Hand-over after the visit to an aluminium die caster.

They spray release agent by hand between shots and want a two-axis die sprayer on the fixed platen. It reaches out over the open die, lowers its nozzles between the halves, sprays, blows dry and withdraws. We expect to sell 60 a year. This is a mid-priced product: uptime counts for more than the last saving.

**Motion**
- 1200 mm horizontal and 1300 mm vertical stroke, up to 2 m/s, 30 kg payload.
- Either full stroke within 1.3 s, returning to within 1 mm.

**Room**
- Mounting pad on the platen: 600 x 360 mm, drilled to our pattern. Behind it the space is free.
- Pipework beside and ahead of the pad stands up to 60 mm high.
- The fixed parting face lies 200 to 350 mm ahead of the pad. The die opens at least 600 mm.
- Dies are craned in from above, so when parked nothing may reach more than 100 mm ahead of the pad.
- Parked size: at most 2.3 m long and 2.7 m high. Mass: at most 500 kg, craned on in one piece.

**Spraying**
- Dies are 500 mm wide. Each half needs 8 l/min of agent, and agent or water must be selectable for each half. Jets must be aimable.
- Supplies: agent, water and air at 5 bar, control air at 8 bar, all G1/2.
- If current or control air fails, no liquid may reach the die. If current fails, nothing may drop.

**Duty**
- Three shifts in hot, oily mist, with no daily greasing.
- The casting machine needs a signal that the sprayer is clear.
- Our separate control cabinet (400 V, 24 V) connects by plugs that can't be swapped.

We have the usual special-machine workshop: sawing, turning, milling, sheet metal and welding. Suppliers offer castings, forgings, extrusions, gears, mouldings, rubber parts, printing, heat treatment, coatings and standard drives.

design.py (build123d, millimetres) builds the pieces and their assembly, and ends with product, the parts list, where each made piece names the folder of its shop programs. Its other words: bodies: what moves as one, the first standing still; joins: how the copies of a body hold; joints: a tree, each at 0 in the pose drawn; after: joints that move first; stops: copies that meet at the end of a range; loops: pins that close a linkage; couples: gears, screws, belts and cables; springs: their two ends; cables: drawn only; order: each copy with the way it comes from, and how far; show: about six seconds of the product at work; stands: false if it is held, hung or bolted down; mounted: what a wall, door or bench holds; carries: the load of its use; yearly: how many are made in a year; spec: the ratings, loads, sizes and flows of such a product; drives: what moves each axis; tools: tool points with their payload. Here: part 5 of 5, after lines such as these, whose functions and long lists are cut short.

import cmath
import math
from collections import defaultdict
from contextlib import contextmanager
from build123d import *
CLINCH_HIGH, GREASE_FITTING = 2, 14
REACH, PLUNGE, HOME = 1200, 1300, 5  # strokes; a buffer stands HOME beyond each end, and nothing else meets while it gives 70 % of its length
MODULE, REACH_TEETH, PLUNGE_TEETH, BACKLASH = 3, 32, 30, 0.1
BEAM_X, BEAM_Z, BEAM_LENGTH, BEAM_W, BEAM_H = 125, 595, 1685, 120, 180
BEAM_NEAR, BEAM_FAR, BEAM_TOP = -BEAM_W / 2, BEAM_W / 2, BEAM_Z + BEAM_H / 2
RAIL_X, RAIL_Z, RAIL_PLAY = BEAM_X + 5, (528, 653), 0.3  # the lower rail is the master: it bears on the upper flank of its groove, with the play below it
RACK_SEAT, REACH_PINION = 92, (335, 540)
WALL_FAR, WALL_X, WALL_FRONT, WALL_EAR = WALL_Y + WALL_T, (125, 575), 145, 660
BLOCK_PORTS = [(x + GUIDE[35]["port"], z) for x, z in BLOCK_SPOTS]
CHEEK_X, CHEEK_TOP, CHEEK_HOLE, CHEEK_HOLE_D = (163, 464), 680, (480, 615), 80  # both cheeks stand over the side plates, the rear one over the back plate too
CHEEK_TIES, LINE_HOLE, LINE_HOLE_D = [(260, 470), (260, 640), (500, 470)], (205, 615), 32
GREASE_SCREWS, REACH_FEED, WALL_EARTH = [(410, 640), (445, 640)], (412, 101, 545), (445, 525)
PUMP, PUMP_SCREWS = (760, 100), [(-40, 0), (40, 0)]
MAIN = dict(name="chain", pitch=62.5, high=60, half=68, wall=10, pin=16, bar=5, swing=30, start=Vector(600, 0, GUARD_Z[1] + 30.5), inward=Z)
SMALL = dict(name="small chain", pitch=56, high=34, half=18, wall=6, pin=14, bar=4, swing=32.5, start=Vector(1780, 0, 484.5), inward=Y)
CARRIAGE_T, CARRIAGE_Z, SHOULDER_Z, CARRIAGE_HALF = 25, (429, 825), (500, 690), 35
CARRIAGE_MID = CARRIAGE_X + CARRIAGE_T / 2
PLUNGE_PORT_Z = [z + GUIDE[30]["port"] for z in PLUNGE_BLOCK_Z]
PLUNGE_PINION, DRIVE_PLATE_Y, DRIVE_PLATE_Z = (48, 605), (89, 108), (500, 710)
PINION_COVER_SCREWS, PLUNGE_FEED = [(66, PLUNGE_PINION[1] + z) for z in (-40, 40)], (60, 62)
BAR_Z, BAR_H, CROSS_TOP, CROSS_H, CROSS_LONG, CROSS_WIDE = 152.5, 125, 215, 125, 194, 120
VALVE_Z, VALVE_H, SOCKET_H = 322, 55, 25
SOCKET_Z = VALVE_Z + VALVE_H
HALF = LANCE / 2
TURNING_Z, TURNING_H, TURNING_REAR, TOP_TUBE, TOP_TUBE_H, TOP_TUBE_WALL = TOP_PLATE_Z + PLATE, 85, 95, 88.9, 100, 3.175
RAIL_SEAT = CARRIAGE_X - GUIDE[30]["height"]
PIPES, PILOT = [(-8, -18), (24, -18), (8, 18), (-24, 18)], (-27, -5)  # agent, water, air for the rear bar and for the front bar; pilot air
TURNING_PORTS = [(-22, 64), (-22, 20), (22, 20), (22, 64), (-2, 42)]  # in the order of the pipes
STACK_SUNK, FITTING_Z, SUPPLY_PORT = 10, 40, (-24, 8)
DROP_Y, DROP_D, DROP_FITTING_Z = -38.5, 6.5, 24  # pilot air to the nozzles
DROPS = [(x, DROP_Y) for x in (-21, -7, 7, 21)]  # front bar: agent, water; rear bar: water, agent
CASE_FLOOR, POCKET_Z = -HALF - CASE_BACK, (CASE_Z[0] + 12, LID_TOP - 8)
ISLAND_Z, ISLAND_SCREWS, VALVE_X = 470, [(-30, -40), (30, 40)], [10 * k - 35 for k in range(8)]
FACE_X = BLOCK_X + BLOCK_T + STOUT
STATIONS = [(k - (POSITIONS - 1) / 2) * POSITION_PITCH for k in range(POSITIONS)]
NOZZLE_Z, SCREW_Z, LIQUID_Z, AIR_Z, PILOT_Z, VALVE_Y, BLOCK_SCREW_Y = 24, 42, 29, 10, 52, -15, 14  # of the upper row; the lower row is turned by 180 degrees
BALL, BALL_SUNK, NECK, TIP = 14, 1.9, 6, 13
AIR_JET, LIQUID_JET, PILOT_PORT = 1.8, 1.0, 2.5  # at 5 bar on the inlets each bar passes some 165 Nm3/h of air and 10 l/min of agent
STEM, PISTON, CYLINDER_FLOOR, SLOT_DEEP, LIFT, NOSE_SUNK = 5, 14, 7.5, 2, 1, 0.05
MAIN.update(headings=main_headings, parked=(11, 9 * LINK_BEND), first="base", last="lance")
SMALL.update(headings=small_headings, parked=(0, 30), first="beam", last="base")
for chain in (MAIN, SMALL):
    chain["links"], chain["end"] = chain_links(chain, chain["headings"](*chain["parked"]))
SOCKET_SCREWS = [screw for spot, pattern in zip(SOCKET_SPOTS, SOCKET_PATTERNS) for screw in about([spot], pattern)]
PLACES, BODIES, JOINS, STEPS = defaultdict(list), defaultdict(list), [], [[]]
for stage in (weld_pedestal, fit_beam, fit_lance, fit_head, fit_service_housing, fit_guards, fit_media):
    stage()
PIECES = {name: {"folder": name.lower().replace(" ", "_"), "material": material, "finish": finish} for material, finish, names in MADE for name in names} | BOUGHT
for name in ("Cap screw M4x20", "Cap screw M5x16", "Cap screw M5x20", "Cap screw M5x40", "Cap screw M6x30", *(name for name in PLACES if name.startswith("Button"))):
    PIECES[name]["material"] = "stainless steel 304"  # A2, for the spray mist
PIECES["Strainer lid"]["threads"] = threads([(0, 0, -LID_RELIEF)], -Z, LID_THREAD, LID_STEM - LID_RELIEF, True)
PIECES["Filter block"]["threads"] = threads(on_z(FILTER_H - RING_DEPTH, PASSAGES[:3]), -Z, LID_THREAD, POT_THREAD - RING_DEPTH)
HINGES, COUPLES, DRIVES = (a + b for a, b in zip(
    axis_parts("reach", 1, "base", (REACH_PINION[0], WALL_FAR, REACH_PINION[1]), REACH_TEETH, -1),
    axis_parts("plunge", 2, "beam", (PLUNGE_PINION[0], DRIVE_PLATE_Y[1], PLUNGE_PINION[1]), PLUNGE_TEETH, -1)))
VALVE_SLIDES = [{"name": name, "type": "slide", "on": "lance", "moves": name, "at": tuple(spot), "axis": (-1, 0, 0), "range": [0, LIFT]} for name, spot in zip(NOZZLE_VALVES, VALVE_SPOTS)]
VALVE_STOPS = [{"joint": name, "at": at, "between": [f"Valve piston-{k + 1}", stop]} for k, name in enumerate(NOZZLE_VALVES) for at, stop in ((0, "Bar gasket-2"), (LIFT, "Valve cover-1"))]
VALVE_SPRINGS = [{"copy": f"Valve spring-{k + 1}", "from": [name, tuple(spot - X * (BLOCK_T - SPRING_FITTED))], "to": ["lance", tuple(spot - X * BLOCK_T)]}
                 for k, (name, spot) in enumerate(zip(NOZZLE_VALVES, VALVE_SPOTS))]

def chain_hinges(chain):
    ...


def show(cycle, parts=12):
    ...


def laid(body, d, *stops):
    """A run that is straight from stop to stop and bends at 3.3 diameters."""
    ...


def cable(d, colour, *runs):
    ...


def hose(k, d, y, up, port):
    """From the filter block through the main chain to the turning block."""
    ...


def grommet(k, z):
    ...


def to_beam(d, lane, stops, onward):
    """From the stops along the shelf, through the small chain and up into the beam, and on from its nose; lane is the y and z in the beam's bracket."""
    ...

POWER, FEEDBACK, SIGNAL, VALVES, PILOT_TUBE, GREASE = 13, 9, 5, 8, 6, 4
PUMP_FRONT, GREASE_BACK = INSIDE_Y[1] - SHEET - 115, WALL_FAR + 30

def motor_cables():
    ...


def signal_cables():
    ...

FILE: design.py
def small_tubes():
    fitting, y, foot = -HALF - 16, CASE_FLOOR - 40, ISLAND_Z - 28
    for k, x in zip((1, 3, 4, 6), sorted(x for x, _ in PIPES)):  # the normally open valves hold the sleeves shut
        yield cable(PILOT_TUBE, "blue", laid("lance", PILOT_TUBE, (VALVE_X[k], y, foot), (x, y, VALVE_Z + FITTING_Z), (x, fitting, VALVE_Z + FITTING_Z)))
    for k, (x, _) in zip((0, 2, 5, 7), DROPS):  # the normally shut ones lift the nozzles' pistons
        z = VALVE_Z + DROP_FITTING_Z
        yield cable(4, "blue", laid("lance", 4, (VALVE_X[k], y, foot), (VALVE_X[k], y - 10, foot - 40), (x, y - 10, z), (x, -HALF - 12, z)))
    x, z = SUPPLY_PORT[0], SOCKET_Z + SUPPLY_PORT[1]
    yield cable(PILOT_TUBE, "blue", laid("lance", PILOT_TUBE, (x, fitting, z), (x, fitting - 22, z), (x + 8, fitting - 22, foot)))
    feed, (lane, level) = GREASE_SCREWS[0][0] + 5, LINE_HOLE
    yield cable(8, "black", laid("base", 8, (PUMP[0], PUMP_FRONT, PUMP[1]), (PUMP[0], 390, PUMP[1]), (PUMP[0], 390, 290), grommet(4, 370), grommet(4, CHEEK_HOLE[1] - 22),
                                 (620, CHEEK_HOLE[0], CHEEK_HOLE[1] - 22), (feed + 15, CHEEK_HOLE[0], CHEEK_HOLE[1] - 22), (feed, 260, 610), (feed, GREASE_BACK, 610)))
    through_cheek = lambda k: [(442 + 6 * (-1) ** k, GREASE_BACK, level + 5 * k), (442 + 6 * (-1) ** k, lane, level + 5 * k), (CHEEK_X[1] + 50, lane, level + 5 * k)]
    for x, z in BLOCK_PORTS:
        if x < feed:
            y, top = GREASE_BACK - 2, max(z, RAIL_Z[1] - 12)
            stops = [(GREASE_SCREWS[0][0] - 12, y, top), *([(x, y, top)] if z < top else []), (x, y, z)]
        else:
            stops = [*through_cheek(2 if z > level else -2), (x, lane, z)]
        yield cable(GREASE, "white", laid("base", GREASE, *stops, (x, WALL_FAR + GREASE_FITTING, z)))
    (x, y, z), tip = REACH_FEED, REACH_PINION[0] + MODULE * (REACH_TEETH + 2) / 2
    yield cable(GREASE, "white", laid("base", GREASE, (x, GREASE_BACK - 10, GREASE_SCREWS[0][1] - 45), (x, GREASE_BACK - 10, z), (x, y, z), (tip + 1, y, z)))
    (low, high), port, tip = PLUNGE_PORT_Z, BEAM_X + GREASE_FITTING, PLUNGE_PINION[1] + MODULE * (PLUNGE_TEETH + 2) / 2
    ends = [[(147, -5, 702), (156, -66, 702), (156, -66, low), (156, 0, low), (port, 0, low)],
            [(148.5, 0, high), (148.5, 66, high), (CARRIAGE_MID, 66, high), (CARRIAGE_MID, CARRIAGE_HALF + GREASE_FITTING, high)],
            [(147, 5, 702), (147, PLUNGE_FEED[1], 702), (*PLUNGE_FEED, 702), (*PLUNGE_FEED, tip)]]
    for k, end in enumerate(ends):
        yield cable(GREASE, "white", to_beam(GREASE, (5 * k, 7), [*through_cheek(1 - k), (820, SMALL["end"].Y - 5 * k, level - 35)], end))


HOSES = [hose(0, 19, -48, 0, 4), hose(1, 19, -28.5, -12, 0), hose(2, 19, -9, 12, 1), hose(3, 25, 16, 0, 2), hose(4, 25, 43, 0, 3)]

product = {
    "name": "Two-axis die sprayer",
    "yearly": 60,
    "pieces": PIECES,
    "bodies": dict(BODIES),
    "joins": JOINS,
    "joints": [
        {"name": "reach", "type": "slide", "on": "base", "moves": "beam", "at": (REACH_PINION[0], BEAM_FAR, BEAM_Z), "axis": (-1, 0, 0), "range": [-HOME, REACH + HOME]},
        {"name": "plunge", "type": "slide", "on": "beam", "moves": "lance", "at": (RAIL_SEAT, 0, PLUNGE_PINION[1]), "axis": (0, 0, -1), "range": [-HOME, PLUNGE + HOME],
         "after": {"reach": 700}},  # the controller lets the lance drop only beyond the platen
        *HINGES, *VALVE_SLIDES, *chain_hinges(MAIN), *chain_hinges(SMALL)],
    "stops": [{"joint": "reach", "at": -HOME, "between": ["Reach buffer-1", "Stop post-1"]},
              {"joint": "reach", "at": REACH + HOME, "between": ["Reach buffer-2", "Stop post-1"]},
              {"joint": "plunge", "at": -HOME, "between": ["Plunge buffer-1", "Lance stop-1"]},
              {"joint": "plunge", "at": PLUNGE + HOME, "between": ["Plunge buffer-2", "Lance stop-2"]}, *VALVE_STOPS],
    "springs": VALVE_SPRINGS,
    "loops": [{"between": [f"{chain['name']} link {len(chain['links'])}", chain["last"]], "at": tuple(chain["end"]), "axis": tuple(chain["links"][0].y_dir)} for chain in (MAIN, SMALL)],
    "couples": COUPLES,
    "drives": DRIVES,
    "tools": [{"on": "Distributor block-1", "at": (0, 0, CROSS_TOP), "payload_kg": 30}],
    # The cabinet (controller, two servo drives, braking resistor, 24 V supply, safety relay) stands apart; its three cables end at the sockets.
    # 3 x 400 V from the drives, 11 A rated and 26 A peak each: power socket, an orange cable 4 x 2.5 mm2 to each motor.
    # Earth: power socket, a 6 mm2 wire to a stud of its own on the housing's back, and a second from the earth terminal to the guide wall; each motor has its earth core.
    # 24 V, 1.1 A each, from the drives' brake outputs: power socket, a pair 2 x 1 mm2 in each orange cable to the holding brakes.
    # 8 V, 0.2 A each, from the drives' encoder inputs: encoder socket, a green cable to each motor's multi-turn encoder.
    # 24 V, 4 A, from the cabinet's supply: control socket, a grey cable to the fused terminals, and from there a grey cable each to the grease pump (1.7 A, relay output;
    #   level switch on an input), both switch units (two inputs each), the pressure switch (input; its contact also feeds the air valve, 0.4 A), and through the main chain and the junction box to the valve board
    #   (0.4 A, eight outputs), whose transistors switch the eight solenoids.
    # Both home sensors, in series and apart from the controller, hold the relay that tells the casting machine that the sprayer is clear; a broken lead drops it.
    # A limit sensor stops its drive. The drives brake along a ramp toward each end of the stroke; the buffers take what is left, up to some 0.8 m/s.
    # The emergency stop and the gate switch act on the safety relay: it takes the torque off both drives, drops the brakes and cuts the solenoids.
    # Without current, or without pilot air, the springs shut agent and water at every nozzle. Without current, pilot air also shuts the four sleeves.
    # In both cases the air valve's spring shuts off the spray air.
    "cables": [*HOSES, *motor_cables(), *signal_cables(), *small_tubes()],
    "order": STEPS[0],
    "show": show([((750, 0), None, 1.1),  # out over the open die
                  ((750, 1150), None, 1.2),  # down between its halves
                  ((900, 850), "agent valve", 0.8),  # spray the moving half, with the front bar alone
                  ((750, 1150), None, 0.8),  # blow dry, with the liquids shut at the nozzles
                  ((750, 0), None, 1.2),
                  ((0, 0), None, 1.1)]),
    "stands": False,
    "mounted": ["Foot-1"],
    "carries": [{"on": ["Cross piece-1"], "newtons": 300}],
    "spec": {
        "grams": 430000,
        "volts": 400,
        "mates": [["Filter block-1", "G1/2"]],
        "loads": [{"in": "Pipe-1", "bar": 8}, {"in": "Supply strip-1", "bar": 8}],
        "flows": [{"of": medium, "bar": 5, "in": (TURNING_REAR + 20, TURNING_PORTS[k][0], TURNING_Z + TURNING_PORTS[k][1]),
                   "out": (BALL_SUNK + 1 - FACE_X - TIP, -STATIONS[0], BAR_Z + row * NOZZLE_Z), "bore": jet - 0.2, **({"open": {valve: LIFT}, "shut": {valve: 0}} if valve else {})}
                  for medium, k, row, jet, valve in (("water", 0, 1, LIQUID_JET, "agent valve"), ("water", 1, -1, LIQUID_JET, "water valve"), ("air", 3, 1, AIR_JET, None))],
    },
}
